We rent camera drones to roof surveyors, solar inspectors and search teams, who treat them as people treat rented tools. We need a small quadcopter, flown by live video, that shows its pilot a daylight and a thermal picture.

1. We will take 3,000 a year.
2. The daylight picture must be at least 70° wide. The thermal one must have 320 × 240 pixels and be at least 45° wide. The propellers may show in neither.
3. The depot sets the camera's aim with hand tools, from level (within 2°) to at least 45° up. It must hold at full thrust.
4. It must hover for at least 15 minutes on a charge.
5. Ready to fly, it may weigh 1.9 kg at most. For 15 seconds it must lift at least twice its own weight.
6. It must fit our cases with propellers and antennas on: 500 × 500 mm, 300 mm high.
7. Our chargers serve six-cell lithium packs of 21.6 V nominal with an XT60 plug. Customers change the battery without tools, and can cut all flight power by hand at one place outside.
8. It must survive a flat fall of 0.5 m, as from a tailgate onto concrete.
9. A damaged arm or propeller is changed at the depot with hand tools and no soldering.
10. A lost aircraft must be findable by ear, even with its flight battery torn off. It must be silent in store, and made ready by one movement of a gloved hand.
11. It flies in dry weather from 0 to 40 °C.
12. Video must hold while the aircraft turns and banks.

The maker should be an ordinary drone builder, with its own assembly and test floor, and suppliers for mouldings, castings, machining, sheet metal, composites, printed parts, textiles and electronics.

# The design

**How large the rotors can be**

The hover time and the case pull against each other. I budget 1.4 kg, but the chosen pieces add up to 1.60 kg, and to about 1.7 kg with leads, so I size everything for that.

With 170 mm propellers, hover at 1.6 kg takes about 0.064 N m at 8,100 rpm: 54 W a rotor, 217 W in all. At 80% efficiency and 21.6 V, with the electronics, that is 13 A, or about 14 A with the leads' weight. Using 80% of 5.2 Ah gives 4.16 / 14 = 0.30 h, or 18 minutes.

Propellers of 127 mm need 170 / 127 = 1.34 times the power at equal mass, so 18 minutes become 13. A shorter frame wins back only part of that. Propellers of 203 mm, kept 5 mm clear of the body and as far forward as the case allows, come to more than 500 mm across. So 170 mm it is, with rotors 280 mm apart across and 262 mm fore and aft.

**What each motor must give**

Hover asks about 0.07 N m. Twice the weight asks about 0.14 N m, for seconds. The bought outrunner gives 0.11 N m steadily and 0.28 N m at its peak. Thrust follows torque, so the peak is 3.9 × 0.28 / 0.064 = 17 N; I load the frame with 17.5 N a rotor. Nothing is geared. Two 4 × 12 × 4 ball bearings carry each shaft.

The flight controller holds the motors to 58 A together, under the plug's 60 A, and to 30 A after 20 s. Thrust grows with power to the two-thirds: 15.7 × (58 / 13)^0.67 = 43 N, and I count on 40 N.

**Arms that bend and stay whole**

Each arm is 7 mm thick and 15 mm wide, in aluminium 7075-T6, pocketed from below to a 1 mm skin. The side walls taper outward from 3.2 mm, and zigzag ribs between them resist twisting. Just outside the clamp the moment is 17.5 × 124 = 2,170 N mm; on a section modulus of about 61 mm³ that is 36 MPa, against a yield of 500. The tip rises 17.5 × 128³ / (3 × 71,000 × 235) = 0.7 mm.

Solid glass-epoxy of the same outline is heavier and about half as stiff. Carbon laminate matches the stiffness, but a knock can leave a crack that a depot can't see, while a bent arm shows. A die-cast arm yields at about a third of the stress and cracks.

Two 2 mm plates of 6061-T6 clamp the roots, with two M3 screws an arm. This alloy is soft enough for steel clinch nuts, so an arm's screws come out from below. The aircraft stands on these screws' heads, and the motor screws, 2 mm higher, stop it from tipping.

**A shell that isn't the frame**

A load-bearing moulded body would save the standoffs, but one crack would then end the aircraft. I join the floor plate to the lid by eight standoffs and hang a 1.4 mm ASA shell between them, by eyes that the lid clamps on the four corner standoffs. It stays 0.8 mm above the arms, so their bending doesn't load it. Between its eyes, 209 mm apart, ASA grows 72e-6 × 209 × 20 = 0.3 mm more than aluminium over 20 K, so the eyes are slotted.

The lid carries the battery and must spring back after a fall. Glass-epoxy bears about 400 / 20,000 = 2% strain, and 6061 only 240 / 70,000 = 0.3%. I take 1.6 mm G10.

**Two lenses that look the same way**

Both lenses screw into one milled aluminium housing, with their axes 20 mm apart. The thermal core is bonded once the pictures line up. The camera sits ahead of the nose, where the propeller discs begin about 75° off its axis; the wider picture reaches 40°.

A servo would aim it in flight, which nobody asks for, and would be one more thing to break. Instead two M3 screws clamp the PA6-GF30 cradle between the bracket's cheeks. If all four rotors peaked at once, which the current limit prevents, the camera would ask 0.05 kg × 44 m/s² × 25 mm = 0.06 N m, and I allow 0.1 N m. At 200 N a screw, friction gives 2 × 200 × 0.25 × 4 mm = 0.4 N m. Spring washers keep the pressure as the nylon settles. Ribs in the cheeks end the range at 1° and 51°.

**Battery on top**

Slung below, even a pack laid flat is 50 mm thick; it would need legs longer than that, or take every landing. On the lid it rests on 3 mm of foam under two straps. Six pouch cells give 78 A steadily. The plug behind the pack is the main switch.

**Being heard by radio and by ear**

One upright antenna has a blind direction along its stalk. Two stalks lean apart by about 47°, so their blind directions differ. They stand on a mast of two like halves.

The locator is a bought beeper with its own cell on the right flank, silent while its button is pressed. A pin with a red ring presses the button, and one upward pull frees it while the aircraft stands unplugged. To draw the pin downward, one would have to hold the aircraft up, with fingers close to the propellers. A 20 mm finger in a 2 mm glove needs 24 mm, and a ring 24 mm across would open to only 19 mm. This one opens to 30 mm and leans 20° outward, and its band is 5.5 mm wide, so from the side it shows 30 × cos 20° − 5.5 × sin 20° = 26 mm.

**Moulds, plates and blocks at 3,000 a year**

- Shell, mast, covers and brackets are moulded, with 1° of draft or more on most walls and slides for side holes.
- Plates and lid are routed from sheet, which needs no tool of their own.
- Arms and camera housing are milled; a casting would still need its threads and seats cut.
- The video processor's heat spreader is a sawn extrusion, with its feet milled.
- Motors, propellers, antennas, radio, thermal core and battery are bought.

**Leads, assembly and repair**

Three leads run from each motor under a cover and through the shell's boot to the drive board. The camera leads drop into notches with their plugs on. Antenna and satellite leads have spare loops, so the lid lifts 75 mm and they are plugged in under it.

Build runs upward: floor plate, arms, motors, boards, standoffs, shell, camera, lid, mast, battery, propellers and pull pin. To change an arm, the depot lifts off its lead cover, unscrews the motor and leaves it on its leads, takes out two screws and draws the arm outward.

**Check against the brief**

1. 3,000 a year: the processes suit it, but it isn't shown. That is 12,000 arms and 3,000 camera housings to mill, and the machine and assembly hours have yet to be worked out.
2. Pictures: met, 80° and 50° wide, 320 × 240 thermal, propellers out of view.
3. Aim: range met, 1° to 51°; holding to be tested.
4. Hover: 18 minutes worked out; to be tested.
5. Mass: met at about 1.7 kg, though over my budget. Lift: 40 / 16.7 = 2.4 times the weight worked out, for 20 s; to be tested.
6. Case: met, 450 × 432 mm and 262 mm high.
7. Battery and cut-off: met, with six cells giving 21.6 V, an XT60 plug that parts by hand, and straps that need no tool. The satellite receiver is lifted off first, and each spare pack gets its own patch of hook tape for it. Protection against a short is missed: nothing in the pack cuts flight current; only the plug does. A lead torn in a crash could thus short the cells and start a fire. Before release the pack needs a fuse beside them. Its rating above 58 A, its room at the tabs and its distance from the cells' foil have to be worked out, and it has to be tried with a short on the bench. The model doesn't have it yet.
8. Fall: to be tested, at 1.7 × 9.81 × 0.5 = 8 J. I'd look for white marks in the lid round the standoffs.
9. Arm and propeller: met. A new motor does need soldering.
10. Locator: silence in store is met while the pin is there; its own cell sounds it with the flight battery torn off, but how far the sound carries and how long the cell lasts are to be tested. The gloved pull isn't shown yet: 26 mm of opening leaves only 2 mm over the 24 mm that I take a finger to need. It is still to be tried in gloves, and the ring widened if they catch. The beeper sounds throughout the flight, and the loose pin can be lost, so each case holds a spare.
11. Temperature: to be tested. The motors are open and the body has air slots, so rain is out.
12. Video in turns: to be tested.

Two more weak spots remain. At its lowest aim the camera clears the ground by only 5.6 mm, so rough ground can touch it. It needs feet under the arms, for which the case leaves 38 mm of height; the model has none yet. I also expect body vibrations near 145 Hz, just above the 8,100 × √(1.7 / 1.6) / 60 = 139 Hz of hover; the first flight's gyroscope log and its pictures must show whether they matter, since the gyroscope sits on soft grommets and the camera doesn't. If they do, the plates must be stiffened or the camera softly mounted.

design.py (build123d, millimetres) builds the pieces and their assembly, and ends with product, the parts list, where each made piece names the folder of its shop programs. Part 1 of 3:

FILE: design.py
"""FPV quadcopter with a daylight and thermal camera. The nose points to -y; heights count from the top of the arms."""

import functools
import math

from build123d import *


UP = (Align.CENTER, Align.CENTER, Align.MIN)
DOWN = (Align.CENTER, Align.CENTER, Align.MAX)
SIDES = (-1, 1)
DRAFT, SEAT_DRAFT, SHUT_DRAFT = 1, 0.6, 3  # of the mouldings: their walls, their seats, and where steel shuts on steel
SLOPE = math.tan(math.radians(DRAFT))

# Fasteners
M3_CLEAR, M2_CLEAR, M16_CLEAR = 3.2, 2.2, 1.8
BUTTON_HEAD = 1.65  # ISO 7380 M3; the aircraft stands on the arm screws' heads
PRESS_NUT_HOLE = 4.2
INSERT_HOLE, INSERT_DEPTH = 4, 5  # M3 x 4 heat-set insert
WASHER_T = 0.5
LOCK_D, LOCK_BORE, LOCK_T = 6.2, 3.6, 0.8  # DIN 127 B spring washer M3, pressed flat

# Arms and rotor axes
ROTOR_X, ROTOR_Y = 140, 131
ROTOR_R = math.hypot(ROTOR_X, ROTOR_Y)
ARM_ANGLE = math.degrees(math.atan2(ROTOR_Y, ROTOR_X))
ROTORS = {  # arm direction, hand (1: anticlockwise from above), angle of one blade
    "front right": (180 + ARM_ANGLE, 1, -22),
    "front left": (-ARM_ANGLE, -1, 18),
    "rear left": (ARM_ANGLE, 1, -21),
    "rear right": (180 - ARM_ANGLE, -1, -4),
}
ARM_T, ARM_W, EDGE_BREAK = 7, 15, 0.6
ARM_ROOT, ARM_TAPER, ARM_ROOT_W, ARM_SCREWS = 29, 50, 10, (34, 56)  # from the centre
PAD_W, PAD_NECK, PAD_TIP = 50, 32, 34  # motor pad, to its corners before rounding
MOTOR_PCD, MOTOR_RELIEF = 19, 10  # standard 19 mm motor foot, four M3
VENT_D, VENT_R = 6, 12  # under the windings, on the three sides away from the arm
ARM_SKIN, ARM_RIB, ARM_POCKET_R, MOTOR_BOSS = 1, 1.2, 1.6, 6.2  # pocketed from below
TRUSS_FROM, TRUSS_RIBS, TRUSS_WALL = 66, 7, 3.2  # the side walls are this thick at the clamp, and taper toward the pad
ROOT_SLOT, ROOT_SLOT_AT = (13, 7), sum(ARM_SCREWS) / 2  # a pocket between the clamp screws, which drains through the bottom plate
COVER_FROM, COVER_L, COVER_W, COVER_H, COVER_R, COVER_WALL, COVER_LEAN = 108, 63, 12, 5.5, 3, 1.4, 4

# Body
PLATE_T = 2
LID_T = 1.6
BOTTOM_T, BOTTOM_W = 2, 15
DECK = BUTTON_HEAD + BOTTOM_T + ARM_T  # top of the arms over the ground
NOSE_Y, TAIL_Y, BODY_X = -126, 104, 53
BODY_HALF = [(23, NOSE_Y), (46, -119), (BODY_X, -108), (BODY_X, 5), (41, TAIL_Y)]
BODY_R, LID_LIP = 6, 2
WALL, NOSE_T, EYE_T = 1.4, 2.7, 3  # the nose carries the camera
SHELL_FOOT = 0.8  # over the arms, which bend under thrust and must not load the boots
FLOOR_PLAY, EYE_PLAY, EYE_SLOT = 0.8, 0.4, 0.8  # the shell grows and shrinks with the weather more than the plates do
STANDOFF_D, STANDOFF_L, STANDOFF_THREAD, STANDOFF_DRILL = 5, 45, 10, 14
CORNER_D, CORNER_L = 8, STANDOFF_L - EYE_T  # a wide seat for the shell's slotted eyes
LID_H = PLATE_T + STANDOFF_L
LID_TOP = LID_H + LID_T
CORNER_POSTS = [(s * x, y) for x, y in ((40, -112), (34, 97)) for s in SIDES]
MIDDLE_POSTS = [(s * 31, y) for y in (-64, 64) for s in SIDES]
POSTS = CORNER_POSTS + MIDDLE_POSTS
EYE_R = 4.5  # shelves in the corners reach this far past the posts
DRESS_D, DRESS_T, DRESS_SINK = 12, 2.5, 6.8
BOOT_END, BOOT_ROOT, BOOT_NOSE_H, BOOT_ROOT_H = 99, 58, 11, 30.5
BOOT_R, BOOT_LEAN, MOUTH_LEAN, BOOT_TOE = 4, 4, 12, 96
FLARES = [(-30, -48, -91, 24.5), (25, 44, 82, 27)]  # front and rear boot on the wall: y of its inner foot, peak and outer foot, and the peak's height
NOSE_SLOT_W, NOSE_SLOT_T, NOSE_SLOT_H = 32, 6, 31  # air inlet
SLOT_L, SLOT_W, SLOT_X, SLOT_PITCH = 22, 3, 42, 33  # for 20 mm webbing
SLOT_YS = [-74 + SLOT_PITCH * k for k in range(5)]
GNSS_HOLE = (34, -46)
LID_HOLES, LID_HOLE_D = [(s * x, y) for x, y in ((16.5, -74), (40, -103), GNSS_HOLE) for s in SIDES], 4
GROMMET_AT, GROMMET_HOLE, GROMMET_BORE, GROMMET_D = (-13, 71), 18, 13, 22  # the power socket passes the hole
SMALL_GROMMET = (9, 6, 2.5)  # flange, hole and the bore that grips the satellite lead; its plug passes the hole
FLOOR_WINDOWS = [(0, -93.5, 38, 45), (0, -46, 46, 38), (0, 46, 46, 38), (0, 0, 22, 22), (0, 84, 19, 26), (29, 80, 12, 18), *[(s * 36, 0, 20, 34) for s in SIDES],
                 *[(s * 34.5, -88, 21, 34) for s in SIDES]]
CAMERA_WAY, AERIAL_HOLE = (26, 41.5), (-27, 41)  # x and height in the nose and tail walls
OUTLETS, OUTLET_PITCH, OUTLET_W, OUTLET_L, OUTLET_H = 7, 7, 4, 28, 20  # behind the radio

# Motor 3106
BELL_D, BELL_FROM, RING_TOP, SEAT_H, SHAFT_TOP = 38, 5.5, 19.5, 25, 43
SKIRT_T, SKIRT_R, SPOKE_T = 0.5, 2, 1.4
BASE_D, BASE_T, TUBE_D, BASE_LUG, BASE_TOE, BASE_WEB = 31, 4, 14, 5.4, 2.2, 0.8
STATOR_D, STATOR_FROM, STATOR_T, TEETH, TOOTH_W, TOOTH_TIP, YOKE_T = 31, 10, 6, 12, 2.2, 0.8, 1.3
MAGNETS, MAGNET_T, MAGNET_L, MAGNET_FILL, AIR_GAP, RING_L = 14, 1.75, 6.5, 0.7, 0.25, 8
BEARING_BORE, BEARING_D, BEARING_T, BEARING_AT = 4, 12, 4, (2.5, 15.5)  # 604ZZ
SHAFT_D, SHAFT_BORE, SEAT_D, SPOKES, BELL_PRESS = 5, 2, 14, 6, 0.02  # M5 x 0.8 propeller shaft

# Propeller
HUB_D, HUB_T, HUB_BORE, HUB_WALL, HUB_EDGE, BLADES = 16, 9, 5.1, 1.6, 1.5, 3
BLADE_EDGE, BLADE_CAMBER = 0.3, 0.04  # thickness of the trailing edge; the nose is round
BLADE_FROM, BLADE_STEP, BLADE_TIP, TIP_RAKE = 2, 6.5, 83, 18
BLADE = [  # a section at each step: chord, pitch angle, thickness
    (15, 20, 6.2), (14, 31, 4.4), (16.5, 36, 2.8), (21.5, 34, 2.2), (23.5, 31, 1.9), (22.5, 28, 1.7), (20.8, 26, 1.5),
    (19.1, 23.5, 1.35), (17.6, 21.5, 1.2), (16.3, 19.5, 1.1), (15.1, 17.5, 1), (14, 16, 0.9), (13, 14.5, 0.8), (12, 13.5, 0.7),
]
NUT_AF, NUT_FLANGE, NUT_H = 8, 11.8, 7.1  # DIN 6926 M5

# Tilt mount: x across, y up, z forward, from the pivot
PIVOT_Y, PIVOT_H, TILT, TILT_RANGE = -145, 13.5, 9, (0, 50)  # from the nose wall's normal; no lower than level, so that the frame lands before the lens
CHEEK_X, CHEEK_T, LOBE_R, BRACKET_T, BRACKET_TOP, BRACKET_FOOT = 17, 3, 5.5, 2.5, 31, -7
LUG_X = CHEEK_X  # the pivot screws clamp the cheeks on the lugs
BRACKET_SCREWS = [(s * 10.5, y) for y in (-3, 10) for s in SIDES]
BRACKET_WINDOW = (13, 14, 3)  # between the screws
LUG_T, CRADLE_FACE, CRADLE_T, CRADLE_TOP, CRADLE_FOOT = 4.2, 9.5, 3, 18, -9
LAND_YS, LAND_T, LAND_W, HEEL = (-4.2, 8), 1.8, 3, 5.3  # tilt stops: two ribs in each cheek, which two flats of the lug meet
CRADLE_WINDOW, CRADLE_WINDOW_Y = (22, 9, 3), 10.5  # lets air to the camera's back
CAMERA_RISE = 2

# Camera: x across, y up, z forward, from the middle of its back
CAM_W, CAM_FOOT, CAM_SHOULDER, CAM_TOP, CAM_R = 33, -21, 15, 22, 3
BACK_T, FLANGE_T, CAM_FACE = 3, 4, 19
EO_Y, EO_BOSS, EO_THREAD, EO_HEAD, EO_FRONT = 9, 23, 12, 20.5, 30  # M12 x 0.5 lens mount
IR_Y, IR_W, IR_H, IR_R, IR_THREAD = -11, 26, 19, 5, 14
WAIST_R, FINE_PITCH = 5.5, 0.5
FOCUS_GAP = 0.3  # under both lenses' shoulders, so that they focus both ways
EO_ROOM, EO_ROOM_TOP, BACK_POCKET = 19.5, 14, 2
CELL_D, CELL_L, CELL_SPIGOT, CELL_BORE, CELL_WINDOW, CELL_LIP = 19, 8, 4.5, 9, 7, 1
CELL_HOLES_R, CELL_HOLE_D, CELL_RELIEF = 6, 1, 1.3
IR_LENS_T = 9  # its last element stands 4 mm before the detector
CORE_W, CORE_T = 15, 8.5
SENSOR_W, SENSOR_H, SENSOR_T, SENSOR_SEAT = 24, 16, 1, 6
SENSOR_PCD, SENSOR_TURN, SENSOR_LUG, SENSOR_THREAD = 18, 30, 4.4, 3.8  # two M1.6 hold the board on its seat
POCKET_PLAY, POCKET_R = 0.15, 2
CAM_SCREWS = [(s * 14, y) for y in (-18.5, 13) for s in SIDES]
CAM_MOUNTS = [(s * 8.5, -1.5) for s in SIDES]
COVER_SINK = (3.3, 1.7)  # counterbore for an M1.6 head
LEAD_YS, CABLE_WAY, CABLE_DEPTH = (EO_Y, IR_Y), 3, 2.75  # notches in the housing's rim, closed by the cover
LEAD_D, LEAD_SLEEVE_L = 2, 4  # the cover squeezes each lead's sleeve by a quarter of its rubber
COAX_PLUG = (4.5, 8.5, 1.2)  # 20-way micro-coax connector, mated
SENSOR_PAD, CORE_PAD = (*COAX_PLUG[:2], SENSOR_SEAT - SENSOR_T - COAX_PLUG[2] - BACK_T), (12, 12, 1)  # the third size is the gap
PAD_SQUEEZE = 0.2

# Boards
BOARD_T, BOARD_R = 1.6, 3
STACK_PITCH, STACK_HOLE, STACK_SPACER, DAMPER_D, DAMPER_FLANGE = 30.5, 4, 6, 6, 2  # standard 30.5 mm stack
STACK = [(a * STACK_PITCH / 2, b * STACK_PITCH / 2) for a in SIDES for b in SIDES]
DRIVE_W, DRIVE_FRONT, DRIVE_REAR = 66, -41, 47
DRIVE_H = PLATE_T + STACK_SPACER + DAMPER_FLANGE
PHASE_X, PHASE_YS, PHASE_HOLE = 30, (7, 19.5, 32), 1.6
POWER_PADS, POWER_HOLE = [(-10, 42), (10, 42)], 3
CAP_D, CAP_L, CAP_PITCH, CAP_Y, CAP_HOLE, CAP_LEGS = 12.5, 20, 5, 45, 0.9, 2.5
CAP_LIFT, CAP_BED = 0.5, (6.5, 16, 1.4)  # the can lies on the board in a bed of adhesive
FC_W = 42
FC_H = DRIVE_H + BOARD_T + 2 * DAMPER_FLANGE + STACK_SPACER
FC_PLUGS = {"drive": (0, 17), "computer": (0, -17), "gnss": (17, 0), "receiver": (-17, 4), "usb": (0, 9)}
USB_WINDOW = (14, 10, 3)  # in the lid and the battery mat, over the socket
DRIVE_PLUG = (0, -36.5)
VIDEO_Y, VIDEO_W, VIDEO_L, VIDEO_SPACER, SINK_GAP = -89, 54, 46, 5, 4
VIDEO_SCREWS = [(a * 23.5, b * 19.5) for a in SIDES for b in SIDES]
VIDEO_H = PLATE_T + VIDEO_SPACER
VIDEO_PLUGS = {"daylight": (19, 3), "thermal": (11, -17), "controller": (10, 19), "radio": (-8, 19)}
MODULE_W, MODULE_T, MODULE_X = 24, 3, -8
SINK_W, SINK_L, SINK_T, SINK_H, FIN_T, FIN_PITCH, FINS, SINK_FOOT, SINK_RAIL = 36, 28, 1.5, 9, 1, 5, 6, 4, 5
SINK_SCREWS = [(a * 15.5, b * 9) for a in SIDES for b in SIDES]
RADIO_Y, RADIO_W, RADIO_L, RADIO_H = 84, 40, 32, 11
RADIO_SCREWS = [(a * 12.75, b * 12.75) for a in SIDES for b in SIDES]  # standard 25.5 mm pattern
RECEIVER_AT, RECEIVER = (-30, 79), (12, 19, 3.5)

# Battery and what rides on it
MAT_W, MAT_FRONT, MAT_REAR, MAT_T = 40, -68, 52, 3
PACK_W, PACK_H, PACK_FRONT, PACK_L, PACK_R, PACK_SKIN = 50, 77, -50, 106, 12, 0.8
POUCHES, POUCH_PITCH, POUCH_W, POUCH_T, POUCH_L, POUCH_R = 6, 12, 45, 11.7, 97, 5.5  # stacked flat on foam tape, with their tabs to the rear
PACK_END, TAB_ROOM = 2, 5
PACK_FOOT = LID_TOP + MAT_T
PACK_TOP = PACK_FOOT + PACK_H
STRAP_W, STRAP_T, STRAP_TAIL = 20, 1.5, 55
KEEPER_T, KEEPER_PLAY, BRIDGE_W, BRIDGE_WINDOW = 1.2, 0.5, 10, 14  # where the front strap is threaded
TAB_Y, TAB_W, TAB_T, TAB_H, TAB_DROP, TAB_NOTCH, TAB_SLOT, TAB_SLOT_H = -19, 54, 1.6, 9, 6, (32, 2.5), (22, 1.8), 4
GNSS_Y, GNSS_W, GNSS_L, GNSS_T, GNSS_R = 36, 50, 54, 1, 1.5
GNSS_PAD, GNSS_PAD_T, GNSS_PAD_Y = (48, 46, 2), 8, 3.5
GNSS_WINDOW, GNSS_WINDOW_Y = (30, 16, 3), 2  # room for the receiver; the pad bears on the strap ahead of it and on the hook tape behind
HOOK_W, HOOK_L, HOOK_Y = 25, 16, 45
GNSS_H = PACK_TOP + STRAP_T + GNSS_PAD_T
PATCH_W, PATCH_T, PATCH_FEED, PATCH_PIN, PATCH_HOLE = 30, 5, 2.5, 0.9, 1.1
GNSS_PLUG = (18, -23.5)  # under the board's front edge
PLUG_AT, PLUG_L, PLUG_T, PLUG_H, PLUG_PINS = (-25, 70, 130), 10.5, 8, 15.5, 7.2  # XT60

# Antennas
MAST_Y, MAST_T, MAST_WALL, MAST_EDGE, MAST_DRAFT = 93, 20, 1.5, 5.5, 2
SOCKET_X, SOCKET_H, SPLAY = 26.5, 63, 22  # over the lid
COLLAR_D, COLLAR_H, SHOULDER = 13, 2, 13
SOCKET_WALL = 2
MAST_HALF = [(23, 21, 7), (16.5, 28, 3), (32.5, 34.5, 8)]  # hip, neck and the head's foot, each with its radius
MAST_DIP, MAST_HEAD_R = 59, 7
AERIAL_GRIP, AERIAL_GRIP_H = 0.8, 12  # a groove in the seam pinches the end of the receiver's aerial, and keeps it from the propeller
MAST_SCREWS, MAST_WAY = [(s * 13, -4.5) for s in SIDES], 8  # into the front half
TIE_BOSS_X, TIE_BOSS_H, TIE_BOSS_D, TIE_PILOT, TIE_CLEAR, TIE_SINK, TIE_SEAT, SPIGOT_H = 7, 50, 5, 1.75, 2.5, 5, 2.5, 0.7  # two screws join the halves
SMA_D, SMA_PITCH, SMA_HOLE, SMA_AF, SMA_NUT = 6.35, 0.706, 6.5, 8, 2  # SMA 1/4-36, bulkhead jack with 11 of thread
STALK_D, STALK_FROM, SLEEVE_TOP, BOW_R = 4.5, 4, 29, 400
STALK_FORMS = [(147, 1.5), (134, 5)]  # right and left: length, and the angle by which it is bowed by hand
RADOME_DEPTHS, RADOME_D, RADOME_TOP_D, RADOME_H, RADOME_R, RADOME_WALL = (61, 18), 23.5, 21, 18, 6.5, 1.2  # their floors lie this far under the antenna's top
RADOME_FOOT_R, RADOME_HUB = 1.1, 7

SIDE_FRONT, SIDE_REAR, SIDE_FOOT, SIDE_TOP, SIDE_OUT, SIDE_T, SIDE_WALL = 17.5, -30, 10, 46, 11, 2, 1.5
SPACER_FROM, SPACER_TO = -3, 16
SIDE_SCREWS, SIDE_BOSS = [(6.5, 14.8), (1.5, 41.8)], 7.2
BLOCK, BLOCK_BOSS, BLOCK_BOSS_H = (10, 16, 10), 7, 2.5
PROP_RIB = (-17, 37, 14, 1.2)  # x, y, length, and how far it follows the wall in
CAN_X, CAN_OUT, CAN_D, CAN_FOOT, CAN_TOP, CAN_SLANT, CUP_D, CUP_TOP = 6, 20, 16.5, 12.5, 43, 22, 18, 26.5
SHELF_W, SHELF_OUT, SADDLE_PITCH = 8, 24.5, 7
GUARD_T, GUARD_W, GUARD_L, GUARD_LEAN, GUARD_ROOT = 3, 7, 13, 22, (9.7, 20)
BAND_HS, BAND_W, BAND_T, BAND_HEAD, BAND_BRIDGE, BAND_SLOT = (31.3, 39.5), 4.8, 1.3, (8, 7.9, 5.6), 10.4, (2.2, 16, 31.5)  # cable ties 4.8 wide
PIN_X, PIN_OUT, PIN_D, PIN_TOP, PIN_L, PIN_BORE, PIN_TRAVEL = -8.2, 17, 5, 41, 34, 5.15, 35  # it hangs from its top, and is drawn upward
PIN_TIP, PIN_NOSE = 2.6, 2.2
PIN_STUB, PIN_STUB_L = 3, 7  # knurled, and the ring is moulded over it
GUIDES, GUIDE_R = [(PIN_TOP - 3.5, 4.1), (16.5, 2.5)], 4.2  # foot and height of each, the upper one first
PIN_MOUTH, PIN_MOUTH_L = 5.9, 1  # leads the O-ring into the upper guide
O_RING, O_GROOVE, O_GROOVE_W, O_RING_AT = (3.5, 1), 3.5, 1.3, 1.8  # grips in the upper guide
BUTTON_H, BUTTON_D, BUTTON_STROKE = 23.5, 2.4, 0.8
RING_D, RING_T, RING_W, RING_LEAN, RING_HUB, RING_HUB_AT, RING_NECK, RING_CONE = 35, 2.5, 5.5, 70, 7, 19.2, 5.5, 1.4  # open to 30 for a gloved finger


def polar(r, angle):
    return r * math.cos(math.radians(angle)), r * math.sin(math.radians(angle))


ARM_ANGLES = [arm for arm, _, _ in ROTORS.values()]
ARM_HOLES = [polar(r, a) for a in ARM_ANGLES for r in ARM_SCREWS]
CELL_HOLES = [polar(CELL_HOLES_R, 270 + 45 * k) for k in (-1, 0, 1)]
SENSOR_SCREWS = [polar(SENSOR_PCD / 2, SENSOR_TURN + 180 * k) for k in range(2)]
MOTOR_HOLES = [polar(MOTOR_PCD / 2, 45 + 90 * k) for k in range(4)]
MOTOR_VENTS = [polar(VENT_R, 90 * k) for k in (-1, 0, 1)]


def mirrored(half):
    """A closed outline from its right half."""
    return half + [(-x, y) for x, y in reversed(half)]


# ---------------------------------------------------------------- frame

@functools.cache
def body_outline(grow=0.0):
    with BuildSketch() as outline:
        Polygon(*mirrored(BODY_HALF), align=None)
        fillet(outline.vertices(), BODY_R)
        if grow:
            offset(amount=grow)
    return outline.sketch


@functools.cache
def body_room(play=0.0):
    """Inside the shell, whose nose is thicker than its sides."""
    inside = body_outline(-WALL - play)
    with BuildSketch() as room:
        add(inside)
        with Locations((0, NOSE_T - WALL)):
            add(inside, mode=Mode.INTERSECT)
    return room.sketch


def top_rim(plate):
    return plate.faces().sort_by(Axis.Z)[-1].outer_wire().edges()


@functools.cache
def arm_outline():
    half = [(ARM_ROOT, ARM_ROOT_W / 2), (ARM_TAPER, ARM_W / 2), (ROTOR_R - PAD_NECK, ARM_W / 2), (ROTOR_R + 2, PAD_W / 2)]
    with BuildSketch() as plan:
        Polygon(*[(x, -y) for x, y in half], (ROTOR_R + PAD_TIP, 0), *reversed(half), align=None)
        root, taper, neck, cheeks, tip = [[(v.X, v.Y) for v in group] for group in plan.vertices().group_by(Axis.X)]
        for corners, radius in ((root, 3), (taper, 40), (neck, 40), (cheeks, 18), (tip, 5)):
            fillet([v for v in plan.vertices() if any(math.dist((v.X, v.Y), c) < 0.01 for c in corners)], radius)
    return plan.sketch


@functools.cache
def arm_pockets():
    """The side walls run on to the motor's four bosses, and a zigzag of ribs between them keeps the arm from twisting"""
    outline, boss = arm_outline(), MOTOR_HOLES[0][0]
    hub, inner = 2 * boss + ARM_RIB, boss - ARM_RIB / 2
    start, end = Vector(TRUSS_FROM, ARM_W / 2 - TRUSS_WALL), Vector(ROTOR_R - boss, inner)
    wall = [start + (end - start) * k / TRUSS_RIBS for k in range(TRUSS_RIBS + 1)]
    knots = [Vector(p.X, (-1) ** k * p.Y) for k, p in enumerate(wall)]
    with BuildSketch() as bays:
        offset(outline, -ARM_RIB)
        Rectangle(ROTOR_R, hub, align=(Align.MIN, Align.CENTER), mode=Mode.SUBTRACT)
        Polygon((start.X, -start.Y), (end.X, -end.Y), end, start, align=None)
        for a, b in zip(knots, knots[1:]):
            SlotCenterPoint((a + b) / 2, b, ARM_RIB, mode=Mode.SUBTRACT)
        with Locations((ROTOR_R, 0)):
            Rectangle(hub, hub, mode=Mode.SUBTRACT)
            with Locations(*MOTOR_HOLES):
                Circle(MOTOR_BOSS / 2, mode=Mode.SUBTRACT)
    with BuildSketch() as pockets:
        for bay in bays.faces():
            offset(offset(bay, -ARM_POCKET_R, mode=Mode.PRIVATE), ARM_POCKET_R, mode=Mode.ADD)
        with Locations((ROTOR_R, 0)):
            Circle(inner)
        with Locations((ROOT_SLOT_AT, 0)):
            SlotOverall(*ROOT_SLOT)
    return pockets.sketch


def make_arm():
    """Along x from the aircraft's centre, top face on z = 0. Top and sides are closed, and every screw clamps the full thickness."""
    outline, pockets = arm_outline(), arm_pockets()
    with BuildPart() as arm:
        with BuildSketch():
            add(outline)
            with Locations(*[(r, 0) for r in ARM_SCREWS], *[(ROTOR_R + x, y) for x, y in MOTOR_HOLES]):
                Circle(M3_CLEAR / 2, mode=Mode.SUBTRACT)
            with Locations((ROTOR_R, 0)):
                Circle(MOTOR_RELIEF / 2, mode=Mode.SUBTRACT)
                with Locations(*MOTOR_VENTS):
                    Circle(VENT_D / 2, mode=Mode.SUBTRACT)
        extrude(amount=-ARM_T)
        chamfer(top_rim(arm), EDGE_BREAK)
        with BuildSketch(Plane.XY.offset(-ARM_T)):
            add(pockets)
        extrude(amount=ARM_T - ARM_SKIN, mode=Mode.SUBTRACT)
    return arm.part


def make_bottom_plate():
    """The cross that clamps the arms' roots from below"""
    with BuildPart() as plate:
        with BuildSketch() as plan:
            for angle in (ARM_ANGLE, -ARM_ANGLE):
                SlotCenterToCenter(2 * ARM_SCREWS[1], BOTTOM_W, rotation=angle)
            fillet(plan.vertices().sort_by_distance((0, 0, 0))[:4], 22)
            with Locations(*ARM_HOLES):
                Circle(M3_CLEAR / 2, mode=Mode.SUBTRACT)
            Circle(12, mode=Mode.SUBTRACT)
            with Locations(*[Rot(0, 0, a) * Pos(ROOT_SLOT_AT, 0) for a in ARM_ANGLES]):
                SlotOverall(*ROOT_SLOT, mode=Mode.SUBTRACT)
            with Locations(*STACK):  # a key reaches the stack screws
                Circle(2, mode=Mode.SUBTRACT)
        extrude(amount=BOTTOM_T)
    return plate.part


def make_floor_plate():
    room = body_room(FLOOR_PLAY)
    with BuildPart() as plate:
        with BuildSketch():
            add(room)
            with Locations(*POSTS, *STACK):
                Circle(M3_CLEAR / 2, mode=Mode.SUBTRACT)
            with Locations(*ARM_HOLES):
                Circle(PRESS_NUT_HOLE / 2, mode=Mode.SUBTRACT)
            with Locations(*[(x, VIDEO_Y + y) for x, y in VIDEO_SCREWS], *[(x, RADIO_Y + y) for x, y in RADIO_SCREWS]):
                Circle(M2_CLEAR / 2, mode=Mode.SUBTRACT)
            for x, y, width, length in FLOOR_WINDOWS:
                with Locations((x, y)):
                    RectangleRounded(width, length, 5, mode=Mode.SUBTRACT)
        extrude(amount=PLATE_T)
        chamfer(top_rim(plate), EDGE_BREAK)  # leads the shell in
    return plate.part


def make_lid():
    with BuildPart() as lid:
        with BuildSketch():
            add(body_outline(LID_LIP))
            with Locations(*POSTS, *[(x, MAST_Y + y) for x, y in MAST_SCREWS]):
                Circle(M3_CLEAR / 2, mode=Mode.SUBTRACT)
            with Locations(*[(s * SLOT_X, y) for s in SIDES for y in SLOT_YS]):
                RectangleRounded(SLOT_W, SLOT_L, 1.1, mode=Mode.SUBTRACT)
            with Locations(*LID_HOLES):
                Circle(LID_HOLE_D / 2, mode=Mode.SUBTRACT)
            with Locations(GNSS_HOLE):
                Circle(SMALL_GROMMET[1] / 2, mode=Mode.SUBTRACT)
            with Locations(GROMMET_AT):
                Circle(GROMMET_HOLE / 2, mode=Mode.SUBTRACT)
            with Locations((0, MAST_Y)):
                Circle(MAST_WAY / 2, mode=Mode.SUBTRACT)
            with Locations(FC_PLUGS["usb"]):  # the only opening under the battery, between the straps
                RectangleRounded(*USB_WINDOW, mode=Mode.SUBTRACT)
        extrude(amount=LID_T)
        chamfer(top_rim(lid), EDGE_BREAK)
    return lid.part


def standoff(d, length):
    """Round, tapped M3 from both ends"""
    with BuildPart() as post:
        Cylinder(d / 2, length, align=UP)
        chamfer(post.edges().filter_by(GeomType.CIRCLE), 0.3)
        for end in (Plane.XY, Plane((0, 0, length), z_dir=(0, 0, -1))):
            with Locations(end):
                Cylinder(1.5, STANDOFF_THREAD, align=UP, mode=Mode.SUBTRACT)
                Cylinder(1.25, STANDOFF_DRILL, align=UP, mode=Mode.SUBTRACT)
            with Locations(end.offset(STANDOFF_DRILL)):
                Cone(1.25, 0, 0.75, align=UP, mode=Mode.SUBTRACT)
    return post.part


def make_standoff():
    return standoff(STANDOFF_D, STANDOFF_L)


def make_corner_standoff():
    return standoff(CORNER_D, CORNER_L)


def make_dress_washer():
    """Takes an ISO 10642 M3 head."""
    sink = (DRESS_SINK - M3_CLEAR) / 2
    with BuildPart() as washer:
        with BuildSketch(Plane.XZ):
            Polygon((M3_CLEAR / 2, 0), (DRESS_D / 2, 0), (DRESS_D / 2, 1), (DRESS_D / 2 - 2, DRESS_T), (DRESS_SINK / 2, DRESS_T), (M3_CLEAR / 2, DRESS_T - sink), align=None)
        revolve(axis=Axis.Z)
    return washer.part


def hood(inset):
    """Over an arm's root, along x, and on past its mouth."""
    slope = (BOOT_ROOT_H - BOOT_NOSE_H) / (BOOT_END - BOOT_ROOT)
    with BuildPart() as wedge:
        for r in (BOOT_ROOT, BOOT_END + 1):
            with BuildSketch(Plane.YZ.offset(r)) as section:
                Trapezoid(ARM_W - 2 * inset, BOOT_NOSE_H + slope * (BOOT_END - r) - inset * math.hypot(1, slope), 90 - BOOT_LEAN, align=(Align.CENTER, Align.MIN))
                fillet(section.vertices().group_by(Axis.Y)[-1], BOOT_R - inset)
        loft(ruled=True)
        if inset < WALL:
            split(bisect_by=Plane((BOOT_END, 0, 0), z_dir=(1, 0, math.tan(math.radians(MOUTH_LEAN)))), keep=Keep.BOTTOM)
    return wedge.part


def wall_x(y):
    (x0, y0), (x1, y1) = BODY_HALF[-2:]
    return x0 + (x1 - x0) * max(y - y0, 0) / (y1 - y0)


def flare(angle, inset):
    """The boot's foot: three facets that spread from a peak on the wall to the hood's toes, and leave the hood standing out as a step."""
    sx, sy = (math.copysign(1, v) for v in polar(1, angle))
    inner, peak, outer, high = FLARES[sy > 0]
    on_wall = lambda y, h=0: Vector(sx * (wall_x(y) - 1), y, h)
    toes = [Vector(BOOT_TOE, s * sx * sy * (ARM_W / 2 - 0.5)).rotate(Axis.Z, angle) for s in SIDES]
    feet, top = [on_wall(inner), *toes, on_wall(outer)], on_wall(peak, high)
    with BuildPart() as foot:
        with Locations((sx * (wall_x(outer) + 15), (inner + outer) / 2)):
            Box(44, abs(outer - inner) + 20, LID_H - 10, align=UP)
        for a, b in zip(feet, feet[1:]):
            split(bisect_by=Plane(a, z_dir=(b - a).cross(top - a) * sx * sy).offset(-inset), keep=Keep.BOTTOM)
    return foot.part


@functools.cache
def shell_body(inset):
    """The shell's outside, or what lies inset within it; at WALL it is the room and the motor leads' ways."""
    outline, wedge, feet = body_outline(-inset), hood(inset), [flare(a, inset) for a in ARM_ANGLES]
    with BuildPart() as body:
        drafted = extrude(outline, LID_H, taper=DRAFT)
        if inset == WALL:
            with Locations((0, NOSE_T - WALL)):
                add(drafted, mode=Mode.INTERSECT)
        with Locations(*[Rot(0, 0, a) for a in ARM_ANGLES]):
            add(wedge)
        add(feet)
    return body.part


@functools.cache
def nose_openings():
    with BuildSketch() as openings:
        with Locations(*[(x, PIVOT_H + y) for x, y in BRACKET_SCREWS]):
            Circle(M3_CLEAR / 2 + 0.1)
        with Locations((0, NOSE_SLOT_H)):
            RectangleRounded(NOSE_SLOT_W, NOSE_SLOT_T, 1)
        with Locations((CAMERA_WAY[0], LID_H)):  # open to the rim, so that both camera leads go in with their plugs on
            SlotCenterToCenter(2 * (LID_H - CAMERA_WAY[1]), CABLE_WAY, rotation=90)
    return openings.sketch


@functools.cache
def tail_openings():
    """Air outlets and the aerial's hole"""
    with BuildSketch() as openings:
        with Locations((0, OUTLET_H)), GridLocations(OUTLET_PITCH, 0, OUTLETS, 1):
            SlotOverall(OUTLET_L, OUTLET_W, rotation=90)
        with Locations(AERIAL_HOLE):
            Circle(1)
    return openings.sketch


@functools.cache
def side_openings():
    with BuildSketch() as openings:
        with Locations(*SIDE_SCREWS):
            Circle(M3_CLEAR / 2 + 0.1)
    return openings.sketch


def shell_openings():
    """Each wall's openings, the plane outside it and the depth to which they reach in."""
    return [(nose_openings(), Plane.XZ.offset(-NOSE_Y), NOSE_T + 2.5), (tail_openings(), Plane.XZ.offset(-TAIL_Y), -WALL - 1.5),
            (side_openings(), Plane((-BODY_X, 0, 0), x_dir=(0, -1, 0), z_dir=(-1, 0, 0)), WALL + 1.5)]


def make_shell():
    """Hangs by its eyes on the corner standoffs, round the floor plate; z is the height over the arms."""
    outside, inside, rim, openings = shell_body(0), shell_body(WALL), body_outline(-WALL), shell_openings()
    with BuildPart() as shell:
        add(outside)
        add(inside, mode=Mode.SUBTRACT)
        split(bisect_by=Plane.XY.offset(SHELL_FOOT))
        with BuildSketch(Plane.XY.offset(LID_H)):  # slotted eyes that the lid screws clamp on the corner standoffs
            with Locations(*[(x + math.copysign(3 * EYE_R, x), y + math.copysign(3 * EYE_R, y)) for x, y in CORNER_POSTS]):
                RectangleRounded(8 * EYE_R, 8 * EYE_R, EYE_R)
            add(rim, mode=Mode.INTERSECT)
            with Locations(*CORNER_POSTS):
                SlotCenterToCenter(EYE_SLOT, 3 + 2 * EYE_PLAY, rotation=90, mode=Mode.SUBTRACT)
        extrude(amount=-EYE_T)
        for holes, plane, depth in openings:
            with BuildSketch(plane):
                add(holes)
            extrude(amount=-depth, mode=Mode.SUBTRACT)
    return shell.part


def cover_body(inset):
    """At COVER_WALL it is the leads' way, and runs out at both ends."""
    with BuildPart() as body:
        with BuildSketch(Plane.YZ) as section:
            Trapezoid(COVER_W - 2 * inset, COVER_H - inset, 90 - COVER_LEAN, align=(Align.CENTER, Align.MIN))
            fillet(section.vertices().group_by(Axis.Y)[-1], COVER_R - inset)
        extrude(amount=COVER_L)
        if inset < COVER_WALL:
            for x, way in ((0, -1), (COVER_L, 1)):
                split(bisect_by=Plane((x, 0, 0), z_dir=(way, 0, math.tan(math.radians(COVER_LEAN)))), keep=Keep.BOTTOM)
    return body.part


def make_lead_cover():
    outside, way = cover_body(0), cover_body(COVER_WALL)
    with BuildPart() as cover:
        add(outside)
        add(way, mode=Mode.SUBTRACT)
    return cover.part


# ---------------------------------------------------------------- motor and propeller

def make_motor_base():
    """A bearing tube on four lugs, with a thin web between them."""
    with BuildPart() as base:
        with BuildSketch():
            with PolarLocations(0, 2, 45, 180):
                SlotCenterToCenter(MOTOR_PCD, BASE_LUG)
        extrude(amount=BASE_T)
        with BuildSketch():
            with PolarLocations(0, 2, 45, 180):
                SlotOverall(BASE_D, BASE_TOE)
        extrude(amount=BASE_T / 2)
        Cylinder(MOTOR_PCD / 2 + 1.5, BASE_WEB, align=UP)
        Cylinder(TUBE_D / 2, RING_TOP, align=UP)
        with Locations(*MOTOR_HOLES):
            Cylinder(1.5, BASE_T, align=UP, mode=Mode.SUBTRACT)
        Cylinder(BEARING_D / 2 - 0.5, RING_TOP, align=UP, mode=Mode.SUBTRACT)
        Cylinder(BEARING_D / 2, BEARING_AT[0] + BEARING_T, align=UP, mode=Mode.SUBTRACT)
        with Locations((0, 0, BEARING_AT[1])):
            Cylinder(BEARING_D / 2, BEARING_T, align=UP, mode=Mode.SUBTRACT)
    return base.part


def make_motor_stator():
    with BuildPart() as stator:
        with BuildSketch(Plane.XY.offset(STATOR_FROM)):
            Circle(STATOR_D / 2)
            Circle(STATOR_D / 2 - TOOTH_TIP, mode=Mode.SUBTRACT)
            with PolarLocations(STATOR_D / 2, TEETH, 180 / TEETH):
                Rectangle(4, 2, mode=Mode.SUBTRACT)  # slot openings
            with PolarLocations(0, TEETH):
                Rectangle(STATOR_D / 2 - 0.5, TOOTH_W, align=(Align.MIN, Align.CENTER))
            Circle(TUBE_D / 2 + YOKE_T)
            Circle(TUBE_D / 2, mode=Mode.SUBTRACT)
        extrude(amount=STATOR_T)
    return stator.part


def make_motor_winding():
    """Twelve coils round the teeth, and the ring of their connections."""
    inner, outer, build = TUBE_D / 2 + YOKE_T + 0.4, STATOR_D / 2 - TOOTH_TIP - 0.3, 1.1
    with BuildPart() as coil:
        with BuildSketch(Plane.YZ.offset(inner)):
            with Locations((0, STATOR_FROM + STATOR_T / 2)):
                RectangleRounded(TOOTH_W + 2 * build, STATOR_T + 2 * build, build + 0.2)
                Rectangle(TOOTH_W, STATOR_T, mode=Mode.SUBTRACT)
        extrude(amount=outer - inner - 0.2)
    with BuildPart() as winding:
        with PolarLocations(0, TEETH):
            add(coil.part)
        with BuildSketch(Plane.XY.offset(STATOR_FROM - 2 * build)):
            Circle(inner + 2)
            Circle(inner + 0.6, mode=Mode.SUBTRACT)
        extrude(amount=build + 0.4)
    return winding.part


def make_motor_bearing():
    with BuildPart() as bearing:
        Cylinder(BEARING_D / 2, BEARING_T, align=UP)
        Cylinder(BEARING_BORE / 2, BEARING_T, align=UP, mode=Mode.SUBTRACT)
        for z in (0, BEARING_T):
            with BuildSketch(Plane.XY.offset(z)):  # the shields lie below the rings
                Circle(BEARING_D / 2 - 1)
                Circle(BEARING_BORE / 2 + 1, mode=Mode.SUBTRACT)
            extrude(amount=0.3, both=True, mode=Mode.SUBTRACT)
    return bearing.part


def make_motor_ring():
    """Steel, bonded inside the bell's skirt"""
    with BuildPart() as ring:
        with BuildSketch(Plane.XY.offset(STATOR_FROM + (STATOR_T - RING_L) / 2)):
            Circle(BELL_D / 2 - SKIRT_T)
            Circle(STATOR_D / 2 + AIR_GAP + MAGNET_T, mode=Mode.SUBTRACT)
        extrude(amount=RING_L)
    return ring.part


def make_motor_magnet():
    with BuildPart() as magnet:
        with BuildSketch(Plane.XZ):
            with Locations((STATOR_D / 2 + AIR_GAP, STATOR_FROM + STATOR_T / 2)):
                Rectangle(MAGNET_T, MAGNET_L, align=(Align.MIN, Align.CENTER))
        revolve(axis=Axis.Z, revolution_arc=MAGNET_FILL * 360 / MAGNETS)
    return magnet.part


def make_motor_bell():
    """Spoked crown and thin skirt in one piece; the skirt's lower edge curves in."""
    rim, seat, bore, lip = BELL_D / 2, SEAT_D / 2, (SHAFT_D - BELL_PRESS) / 2, BELL_FROM + SKIRT_R
    shoulder, neck = (rim - 1.2, RING_TOP + 2.2), (seat + 1, SEAT_H - 0.8)
    with BuildPart() as bell:
        with BuildSketch(Plane.XZ):
            with BuildLine():
                Polyline((rim, lip), (rim, RING_TOP), shoulder, neck, (seat, SEAT_H), (bore, SEAT_H), (bore, RING_TOP + 1), (3.5, RING_TOP + 1), (4, neck[1] - SPOKE_T + 0.4),
                         (neck[0], neck[1] - SPOKE_T), (shoulder[0] - 0.3, shoulder[1] - SPOKE_T), (rim - SKIRT_T, RING_TOP - 0.5), (rim - SKIRT_T, lip))
                TangentArc((rim - SKIRT_T, lip), (rim - 1.3, BELL_FROM + 0.3), tangent=(0, -1))
                Line((rim - 1.3, BELL_FROM + 0.3), (rim - 0.9, BELL_FROM))
                TangentArc((rim, lip), (rim - 0.9, BELL_FROM), tangent=(0, -1))
            make_face()
        revolve(axis=Axis.Z)
        with BuildSketch(Plane.XY.offset(RING_TOP)):  # windows between slanted pairs of spokes
            with PolarLocations(0, SPOKES):
                Polygon((8.4, 0), (15.6, -6), (16.8, 0), (15.6, 6), align=None)
            with PolarLocations(0, SPOKES, 180 / SPOKES):
                Polygon((7.4, -3), (15, 0), (7.4, 3), align=None)
        extrude(amount=SEAT_H - RING_TOP, mode=Mode.SUBTRACT)
    return bell.part


def make_motor_shaft():
    """Its collar stands on the upper bearing and carries the bell; the end screw bears on the lower bearing."""
    foot = BEARING_AT[0]
    with BuildPart() as shaft:
        with BuildSketch(Plane.XZ):
            Polygon((0, 0.5), (2.2, 0.5), (2.9, 1.5), (2.9, foot), (BEARING_BORE / 2, foot), (BEARING_BORE / 2, RING_TOP), (3, RING_TOP), (3, RING_TOP + 1),
                    (SHAFT_D / 2, RING_TOP + 1), (SHAFT_D / 2, SHAFT_TOP - 0.6), (SHAFT_D / 2 - 0.6, SHAFT_TOP), (0, SHAFT_TOP), align=None)
        revolve(axis=Axis.Z)
        with Locations((0, 0, foot)):  # hollow
            Cylinder(SHAFT_BORE / 2, SHAFT_TOP - foot - 3, align=UP, mode=Mode.SUBTRACT)
    return shaft.part


def blade_point(station, hand, face, s):
    """A point of a blade's NACA four-digit section: s runs from the leading to the trailing edge; face is 1 above and -1 below."""
    chord, pitch, thick = BLADE[station]
    half = 5 * (thick - 0.3 * BLADE_EDGE) * (0.2969 * math.sqrt(s) - 0.126 * s - 0.3516 * s**2 + 0.2843 * s**3 - 0.1036 * s**4) + BLADE_EDGE * s / 2
    along, rise, _ = Vector(*polar(chord * (0.5 - s), pitch)) + Vector(*polar(BLADE_CAMBER * chord * (4 * s * (1 - s) - 0.5) + face * half, pitch + 90))
    return Vector(BLADE_FROM + BLADE_STEP * station, hand * along, HUB_T / 2 + rise)


def blade(hand):
    steps = range(-6, 7)  # from the trailing edge round the nose and back
    sections = []
    for station in range(len(BLADE)):
        points = [blade_point(station, hand, math.copysign(1, k), (k / steps[-1]) ** 2) for k in steps]
        sections.append(Wire([Edge.make_spline(points, parameters=list(steps)), Edge.make_line(points[-1], points[0])]))
    return Solid.make_loft(sections).split(Plane((BLADE_TIP, 0, 0), z_dir=polar(1, hand * TIP_RAKE) + (0,)), Keep.BOTTOM)

def propeller(hand):
    """The roots swell and wrap the hub; the tips are cut off straight, raked back."""
    one = blade(hand)
    with BuildPart() as prop:
        Cone(HUB_D / 2, HUB_D / 2 - 0.4, HUB_T, align=UP)
        fillet(prop.edges().group_by(Axis.Z)[-1], HUB_EDGE)
        with PolarLocations(0, BLADES):
            add(one)
        Cylinder(HUB_BORE / 2, HUB_T, align=UP, mode=Mode.SUBTRACT)
        with BuildSketch() as pockets:  # cored from below between three ribs
            Circle(HUB_D / 2 - HUB_WALL)
            Circle(HUB_BORE / 2 + HUB_WALL + 0.2, mode=Mode.SUBTRACT)
            with PolarLocations(0, BLADES):
                Rectangle(HUB_D, HUB_WALL, align=(Align.MIN, Align.CENTER), mode=Mode.SUBTRACT)
        extrude(amount=HUB_T - 2.2, taper=1, mode=Mode.SUBTRACT)
    return prop.part


def make_propeller_ccw():
    return propeller(1)


def make_propeller_cw():
    return propeller(-1)


def make_propeller_nut():
    with BuildPart() as nut:
        with BuildSketch():
            RegularPolygon(NUT_AF / 2, 6, major_radius=False)
        extrude(amount=NUT_H - 2)
        Cone(NUT_FLANGE / 2, NUT_FLANGE / 2 - 0.6, 1.2, align=UP)
        Cylinder(NUT_AF / 2 - 0.1, NUT_H, align=UP)
        fillet(nut.edges().group_by(Axis.Z)[-1], 1)
        Cylinder(SHAFT_D / 2, NUT_H, align=UP, mode=Mode.SUBTRACT)
    return nut.part


# ---------------------------------------------------------------- tilt mount and camera

def across(x):
    """The plane at x on which a sketch reads (forward, up)."""
    return Plane((x, 0, 0), x_dir=(0, 0, 1), z_dir=(-1, 0, 0))


def make_nose_bracket():
    back = PIVOT_Y - NOSE_Y
    width = 2 * (CHEEK_X + CHEEK_T)
    with BuildSketch() as cheek:
        Polygon((back, BRACKET_FOOT), (0, -LOBE_R), polar(LOBE_R, 35), (back + BRACKET_T, BRACKET_TOP), (back, BRACKET_TOP), align=None)
        Circle(LOBE_R)
    with BuildPart() as bracket:
        with BuildSketch(across(width / 2)):
            add(cheek.sketch)
        extrude(amount=width)
        with BuildSketch(Plane.XZ) as gap:  # the pivot screws draw the drafted cheeks flat on the lugs
            Polygon(*mirrored([(CHEEK_X + (z + LOBE_R / 2) * math.tan(math.radians(SEAT_DRAFT)), z) for z in (back + BRACKET_T, 2 * LOBE_R)]), align=None)
            fillet(gap.vertices().group_by(Axis.Y)[0], 0.7)
        extrude(amount=2 * BRACKET_TOP, both=True, mode=Mode.SUBTRACT)
        with BuildSketch(Plane.XY.offset(-LOBE_R)):  # tilt stops
            with Locations(*[(s * (CHEEK_X + (1 - LAND_W) / 2), y) for s in SIDES for y in LAND_YS]):
                Rectangle(LAND_W + 1, LAND_T)
        extrude(amount=back + BRACKET_T + LOBE_R, taper=-DRAFT)
        with BuildSketch(across(width / 2)):
            Circle(M3_CLEAR / 2 + 0.1)
        extrude(amount=width, mode=Mode.SUBTRACT)
        with BuildSketch(Plane.XY.offset(back)):
            with Locations(*BRACKET_SCREWS):
                Circle(M3_CLEAR / 2 + 0.1)
            with Locations((0, sum(y for _, y in BRACKET_SCREWS) / 4)):
                RectangleRounded(*BRACKET_WINDOW)
            with Locations((0, NOSE_SLOT_H - PIVOT_H)):
                RectangleRounded(NOSE_SLOT_W, NOSE_SLOT_T, 1)
        extrude(amount=BRACKET_T, mode=Mode.SUBTRACT)
    return bracket.part


def make_cradle():
    rear, turn = CRADLE_FACE - CRADLE_T, TILT_RANGE[1]
    shoulder = polar(LOBE_R, 180 - turn)
    root = shoulder[1] + (rear - shoulder[0]) / math.tan(math.radians(turn))
    with BuildPart() as cradle:
        with BuildSketch(across(LUG_X)):
            with BuildLine():
                Polyline((-LOBE_R, 0), (-LOBE_R, -HEEL), (rear, -HEEL - 0.4), (CRADLE_FACE, -HEEL - 0.3), (CRADLE_FACE, root - 0.1), (rear, root), shoulder)
                RadiusArc(shoulder, (-LOBE_R, 0), -LOBE_R)
            make_face()  # the lugs: heel and back are the two flats that end the tilt
            Circle(INSERT_HOLE / 2, mode=Mode.SUBTRACT)
        extrude(amount=2 * LUG_X)
        with BuildSketch(Plane.XY.offset(-2 * LOBE_R)):
            Rectangle(2 * (LUG_X - LUG_T + LOBE_R * 2 * SLOPE), 4 * CRADLE_TOP)
        extrude(amount=2 * LOBE_R + rear, taper=DRAFT, mode=Mode.SUBTRACT)
        with Locations((0, 0, rear)):
            Box(2 * (LUG_X - LUG_T), 4 * CRADLE_TOP, CRADLE_T, align=UP, mode=Mode.SUBTRACT)
        with BuildSketch(Plane.XY.offset(rear)):
            with Locations((0, (CRADLE_TOP + CRADLE_FOOT) / 2)):
                RectangleRounded(CAM_W, CRADLE_TOP - CRADLE_FOOT, 3)
            with Locations(*[(x, y + CAMERA_RISE) for x, y in CAM_MOUNTS]):
                Circle(M2_CLEAR / 2 + 0.1, mode=Mode.SUBTRACT)
            with Locations((0, CRADLE_WINDOW_Y)):
                RectangleRounded(*CRADLE_WINDOW, mode=Mode.SUBTRACT)
        extrude(amount=CRADLE_T)
    return cradle.part


@functools.cache
def camera_outline():
    with BuildSketch() as outline:
        with BuildLine():
            Polyline((-CAM_W / 2, CAM_SHOULDER), (-CAM_W / 2, CAM_FOOT), (CAM_W / 2, CAM_FOOT), (CAM_W / 2, CAM_SHOULDER))
            ThreePointArc((CAM_W / 2, CAM_SHOULDER), (0, CAM_TOP), (-CAM_W / 2, CAM_SHOULDER))
        make_face()
        fillet(outline.vertices(), CAM_R)
    return outline.sketch


@functools.cache
def camera_barrels():
    """The round daylight boss and the rectangular thermal boss, with a waist between them."""
    with BuildSketch() as outline:
        with Locations((0, EO_Y)):
            Circle(EO_BOSS / 2)
        with Locations((0, IR_Y)):
            RectangleRounded(IR_W, IR_H, IR_R)
        offset(amount=WAIST_R)
        offset(amount=-WAIST_R)
    return outline.sketch


@functools.cache
def sensor_pocket():
    with BuildSketch() as outline:
        with Locations((0, EO_Y)):
            RectangleRounded(SENSOR_W + 2 * POCKET_PLAY, SENSOR_H + 2 * POCKET_PLAY, POCKET_R)
    return outline.sketch


@functools.cache
def lens_room():
    """Behind the daylight lens, with two lugs for the sensor board's screws"""
    with BuildSketch() as outline:
        with Locations((0, EO_Y)):
            Circle(EO_ROOM / 2)
            with Locations(*SENSOR_SCREWS):
                Circle(SENSOR_LUG / 2, mode=Mode.SUBTRACT)
        fillet([v for v in outline.vertices() if any(abs(math.dist((v.X, v.Y - EO_Y), c) - SENSOR_LUG / 2) < 0.01 and math.hypot(v.X, v.Y - EO_Y) > EO_ROOM / 2 - 0.01 for c in SENSOR_SCREWS)], POCKET_R)
    return outline.sketch


@functools.cache
def core_pocket():
    with BuildSketch() as outline:
        with Locations((0, IR_Y)):
            RectangleRounded(CORE_W + 2 * POCKET_PLAY, CORE_W + 2 * POCKET_PLAY, POCKET_R)
            RectangleRounded(IR_W - 3, 12, POCKET_R)
    return outline.sketch


CORE_SEAT = BACK_T + CORE_PAD[2] + CORE_T


def make_camera_housing():
    flange, barrels, sensor, room, core = camera_outline(), camera_barrels(), sensor_pocket(), lens_room(), core_pocket()
    with BuildPart() as housing:
        for outline, top, mode in ((flange, BACK_T + FLANGE_T, Mode.ADD), (barrels, CAM_FACE, Mode.ADD), (sensor, SENSOR_SEAT, Mode.SUBTRACT), (room, EO_ROOM_TOP, Mode.SUBTRACT), (core, CORE_SEAT, Mode.SUBTRACT)):
            with BuildSketch(Plane.XY.offset(BACK_T)):
                add(outline)
            extrude(amount=top - BACK_T, mode=mode)
        with Locations((0, EO_Y, SENSOR_SEAT)), Locations(*SENSOR_SCREWS):
            Cylinder(0.8, SENSOR_THREAD, align=UP, mode=Mode.SUBTRACT)
            Cylinder(0.625, SENSOR_THREAD + 1, align=UP, mode=Mode.SUBTRACT)
        for y, thread in ((EO_Y, EO_THREAD), (IR_Y, IR_THREAD)):
            with Locations((0, y, CAM_FACE)):
                Cylinder(thread / 2, CAM_FACE, align=DOWN, mode=Mode.SUBTRACT)
        with Locations(*CAM_SCREWS):
            Cylinder(0.8, BACK_T + FLANGE_T, align=UP, mode=Mode.SUBTRACT)
        with Locations(*[(CORE_W / 2, y, BACK_T) for y in LEAD_YS]):  # the leads are laid in with their plugs on
            Box(CAM_W, CABLE_WAY, CABLE_DEPTH, align=(Align.MIN, Align.CENTER, Align.MIN), mode=Mode.SUBTRACT)
    return housing.part


@functools.cache
def back_pockets():
    """They lighten the cover"""
    with BuildSketch() as pockets:
        for y, high in ((10.5, 17), (-11.5, 15)):
            with Locations((0, y)):
                RectangleRounded(22, high, 3.5)
    return pockets.sketch


def make_camera_back():
    outline, pockets = camera_outline(), back_pockets()
    with BuildPart() as back:
        extrude(outline, BACK_T)
        extrude(pockets, BACK_POCKET, mode=Mode.SUBTRACT)
        with Locations(*CAM_SCREWS):
            Cylinder(M16_CLEAR / 2, BACK_T, align=UP, mode=Mode.SUBTRACT)
            Cylinder(COVER_SINK[0] / 2, COVER_SINK[1], align=UP, mode=Mode.SUBTRACT)
        with Locations(*CAM_MOUNTS):
            Cylinder(1, BACK_T, align=UP, mode=Mode.SUBTRACT)
    return back.part


def make_lens_cell():
    """The thermal lens's bright ring; its shoulder lies on z = 0."""
    thread, relief = IR_THREAD / 2, IR_THREAD / 2 - 0.4
    with BuildPart() as cell:
        with BuildSketch(Plane.XZ):
            Polygon((CELL_BORE / 2, -CELL_SPIGOT), (relief, -CELL_SPIGOT), (thread, 0.4 - CELL_SPIGOT), (thread, -CELL_RELIEF), (relief, -CELL_RELIEF), (relief, 0), (CELL_D / 2, 0),
                    (CELL_D / 2, CELL_L - 0.8), (CELL_D / 2 - 0.8, CELL_L), (CELL_WINDOW / 2, CELL_L), (CELL_WINDOW / 2, CELL_L - CELL_LIP), (CELL_BORE / 2, CELL_L - CELL_LIP), align=None)
        revolve(axis=Axis.Z)
        with Locations((0, 0, CELL_L)), Locations(*CELL_HOLES):  # for the focusing key
            Cylinder(CELL_HOLE_D / 2, 1, align=DOWN, mode=Mode.SUBTRACT)
    return cell.part


def make_thermal_lens():
    with BuildPart() as lens:
        Cylinder(CELL_BORE / 2 - 0.05, IR_LENS_T, align=DOWN)
        with BuildSketch(Plane.XZ):
            with BuildLine():
                Polyline((0, 0.7), (0, 0), (CELL_WINDOW / 2 - 0.2, 0))
                RadiusArc((CELL_WINDOW / 2 - 0.2, 0), (0, 0.7), -8.2)
            make_face()
        revolve(axis=Axis.Z)
    return lens.part


def make_daylight_lens():
    """The barrel; its shoulder lies on z = 0."""
    head, front = EO_HEAD / 2, EO_FRONT - CAM_FACE
    with BuildPart() as barrel:
        with BuildSketch(Plane.XZ):
            Polygon((4, -9), (EO_THREAD / 2, -9), (EO_THREAD / 2, 0), (head - 2, 0), (head - 2, 1.5), (head, 3), (head, front - 1), (head - 1, front),
                    (head - 2.5, front), (head - 2.5, front - 3), (4, front - 5), align=None)
        revolve(axis=Axis.Z)
    return barrel.part


def make_daylight_glass():
    edge, front = EO_HEAD / 2 - 2.5, EO_FRONT - CAM_FACE
    with BuildPart() as glass:
        with BuildSketch(Plane.XZ):
            with BuildLine():
                Polyline((0, front + 0.8), (0, -8), (4, -8), (4, front - 5), (edge, front - 3), (edge, front - 0.8))
                RadiusArc((edge, front - 0.8), (0, front + 0.8), -21)
            make_face()
        revolve(axis=Axis.Z)
    return glass.part


def make_thermal_core():
    """Imager on two stacked boards with heat-conducting spacers"""
    with BuildPart() as core:
        for foot, high, inset in ((0, 1, 0), (1, 2.5, 1), (3.5, 1, 0), (4.5, 2, 1), (6.5, CORE_T - 6.5, 0)):
            with BuildSketch(Plane.XY.offset(foot)):
                RectangleRounded(CORE_W - inset, CORE_W - inset, POCKET_R)
            extrude(amount=high)
        with Locations((0, 0, CORE_T)):
            Box(7, 6, 0.8, align=UP)
    return core.part


def flat(width, length, thick, radius, holes=()):
    """A pad or board with round corners, and holes as (diameter, places)."""
    with BuildPart() as piece:
        with BuildSketch():
            RectangleRounded(width, length, radius)
            for d, places in holes:
                with Locations(*places):
                    Circle(d / 2, mode=Mode.SUBTRACT)
        extrude(amount=thick)
    return piece.part


def make_sensor_board():
    return flat(SENSOR_W, SENSOR_H, SENSOR_T, POCKET_R, [(M16_CLEAR, SENSOR_SCREWS)])


def make_coax_connector():
    return flat(*COAX_PLUG, 1)


def make_lead_sleeve():
    return sleeve(CABLE_WAY, LEAD_D, LEAD_SLEEVE_L)


def gap_pad(width, length, gap):
    """Heat-conducting, and drawn at its free thickness, into what it presses on."""
    return flat(width, length, gap / (1 - PAD_SQUEEZE), 1)


def make_sensor_pad():
    """Keeps the daylight lead's plug in its socket."""
    return gap_pad(*SENSOR_PAD)


def make_core_pad():
    return gap_pad(*CORE_PAD)


# ---------------------------------------------------------------- electronics

PHASE_PADS = [(a * PHASE_X, b * y) for a in SIDES for b in SIDES for y in PHASE_YS]
SINK_HOLES = [(MODULE_X + x, y) for x, y in SINK_SCREWS]
CAP_PADS = [(s * CAP_PITCH / 2, CAP_Y) for s in SIDES]


def make_drive_board():
    with BuildPart() as board:
        with BuildSketch():
            with Locations((0, (DRIVE_FRONT + DRIVE_REAR) / 2)):
                RectangleRounded(DRIVE_W, DRIVE_REAR - DRIVE_FRONT, BOARD_R)
            for d, places in ((STACK_HOLE, STACK), (PHASE_HOLE, PHASE_PADS), (POWER_HOLE, POWER_PADS), (CAP_HOLE, CAP_PADS)):
                with Locations(*places):
                    Circle(d / 2, mode=Mode.SUBTRACT)
        extrude(amount=BOARD_T)
    return board.part


def make_flight_controller():
    return flat(FC_W, FC_W, BOARD_T, BOARD_R, [(STACK_HOLE, STACK)])


def make_video_board():
    return flat(VIDEO_W, VIDEO_L, BOARD_T, BOARD_R, [(M2_CLEAR, VIDEO_SCREWS + SINK_HOLES)])


def make_video_module():
    with BuildPart() as module:
        Box(MODULE_W, MODULE_W, 1, align=UP)
        Box(MODULE_W - 3, MODULE_W - 3, MODULE_T, align=UP)
    return module.part


def make_module_pad():
    return gap_pad(MODULE_W - 4, MODULE_W - 4, SINK_GAP - MODULE_T)


FIN_XS = [FIN_PITCH * (k - (FINS - 1) / 2) for k in range(FINS)]


@functools.cache
def sink_section():
    """The extruded profile: a finned plate on two rails."""
    with BuildSketch() as section:
        Rectangle(SINK_W, SINK_T, align=(Align.CENTER, Align.MIN))
        with Locations(*[(x, 0) for x in FIN_XS]):
            Rectangle(FIN_T, SINK_H, align=(Align.CENTER, Align.MIN))
        with Locations(*[(s * (SINK_W - SINK_RAIL) / 2, 0) for s in SIDES]):
            Rectangle(SINK_RAIL, SINK_GAP, align=(Align.CENTER, Align.MAX))
    return section.sketch


def make_heat_spreader():
    """Covers the module only, on four feet that are milled out of the rails; the fins run fore and aft, with the air."""
    section = sink_section()
    with BuildPart() as sink:
        with BuildSketch(Plane.XZ):
            add(section)
        extrude(amount=SINK_L / 2, both=True)
        with BuildSketch():
            Rectangle(SINK_W, SINK_L)
            with Locations(*SINK_SCREWS):
                Circle(SINK_FOOT / 2, mode=Mode.SUBTRACT)
        extrude(amount=-SINK_GAP, mode=Mode.SUBTRACT)
        with Locations(*SINK_SCREWS):
            Cylinder(1, 2 * SINK_GAP, mode=Mode.SUBTRACT)
    return sink.part


def sleeve(outside, bore, length):
    with BuildPart() as piece:
        Cylinder(outside / 2, length, align=UP)
        Cylinder(bore / 2, length, align=UP, mode=Mode.SUBTRACT)
    return piece.part


def hexagon_spacer(flats, thread, length):
    with BuildPart() as spacer:
        with BuildSketch():
            RegularPolygon(flats / 2, 6, major_radius=False)
            Circle(thread / 2, mode=Mode.SUBTRACT)
        extrude(amount=length)
    return spacer.part


def make_stack_nut():
    return hexagon_spacer(5.5, 3, STACK_SPACER)


def make_stack_spacer():
    return sleeve(DAMPER_D, M3_CLEAR, STACK_SPACER)


def make_board_spacer():
    return hexagon_spacer(4, 2, VIDEO_SPACER)


def grommet(outside, hole, bore, panel):
    """The panel's underside lies on z = 0."""
    with BuildPart() as piece:
        with Locations((0, 0, -DAMPER_FLANGE), (0, 0, panel)):
            Cylinder(outside / 2, DAMPER_FLANGE, align=UP)
        fillet(piece.edges().filter_by(GeomType.CIRCLE), 0.4)
        Cylinder(hole / 2, panel, align=UP)
        Cylinder(bore / 2, 4 * (panel + DAMPER_FLANGE), mode=Mode.SUBTRACT)
    return piece.part


def make_damper():
    return grommet(DAMPER_D, STACK_HOLE, 3.05, BOARD_T)


def make_lid_grommet():
    return grommet(GROMMET_D, GROMMET_HOLE, GROMMET_BORE, LID_T)


def make_lead_grommet():
    return grommet(*SMALL_GROMMET, LID_T)


def make_capacitor():
    """Lies along -y on the drive board, with its leads bent down through it."""
    axis = CAP_LIFT + CAP_D / 2
    with BuildPart() as cap:
        with BuildSketch(Plane.XZ.offset(CAP_LEGS)):
            with Locations((0, axis)):
                Circle(CAP_D / 2)
        extrude(amount=CAP_L)
        fillet(cap.edges().filter_by(GeomType.CIRCLE), 0.6)
        for x in (s * CAP_PITCH / 2 for s in SIDES):
            with BuildLine():
                FilletPolyline((x, -CAP_LEGS - 0.5, axis), (x, 0, axis), (x, 0, -BOARD_T - 1), radius=1.2)
            with BuildSketch(Plane.XZ.offset(CAP_LEGS + 0.5)):
                with Locations((x, axis)):
                    Circle(CAP_HOLE / 2 - 0.1)
            sweep()
    return cap.part
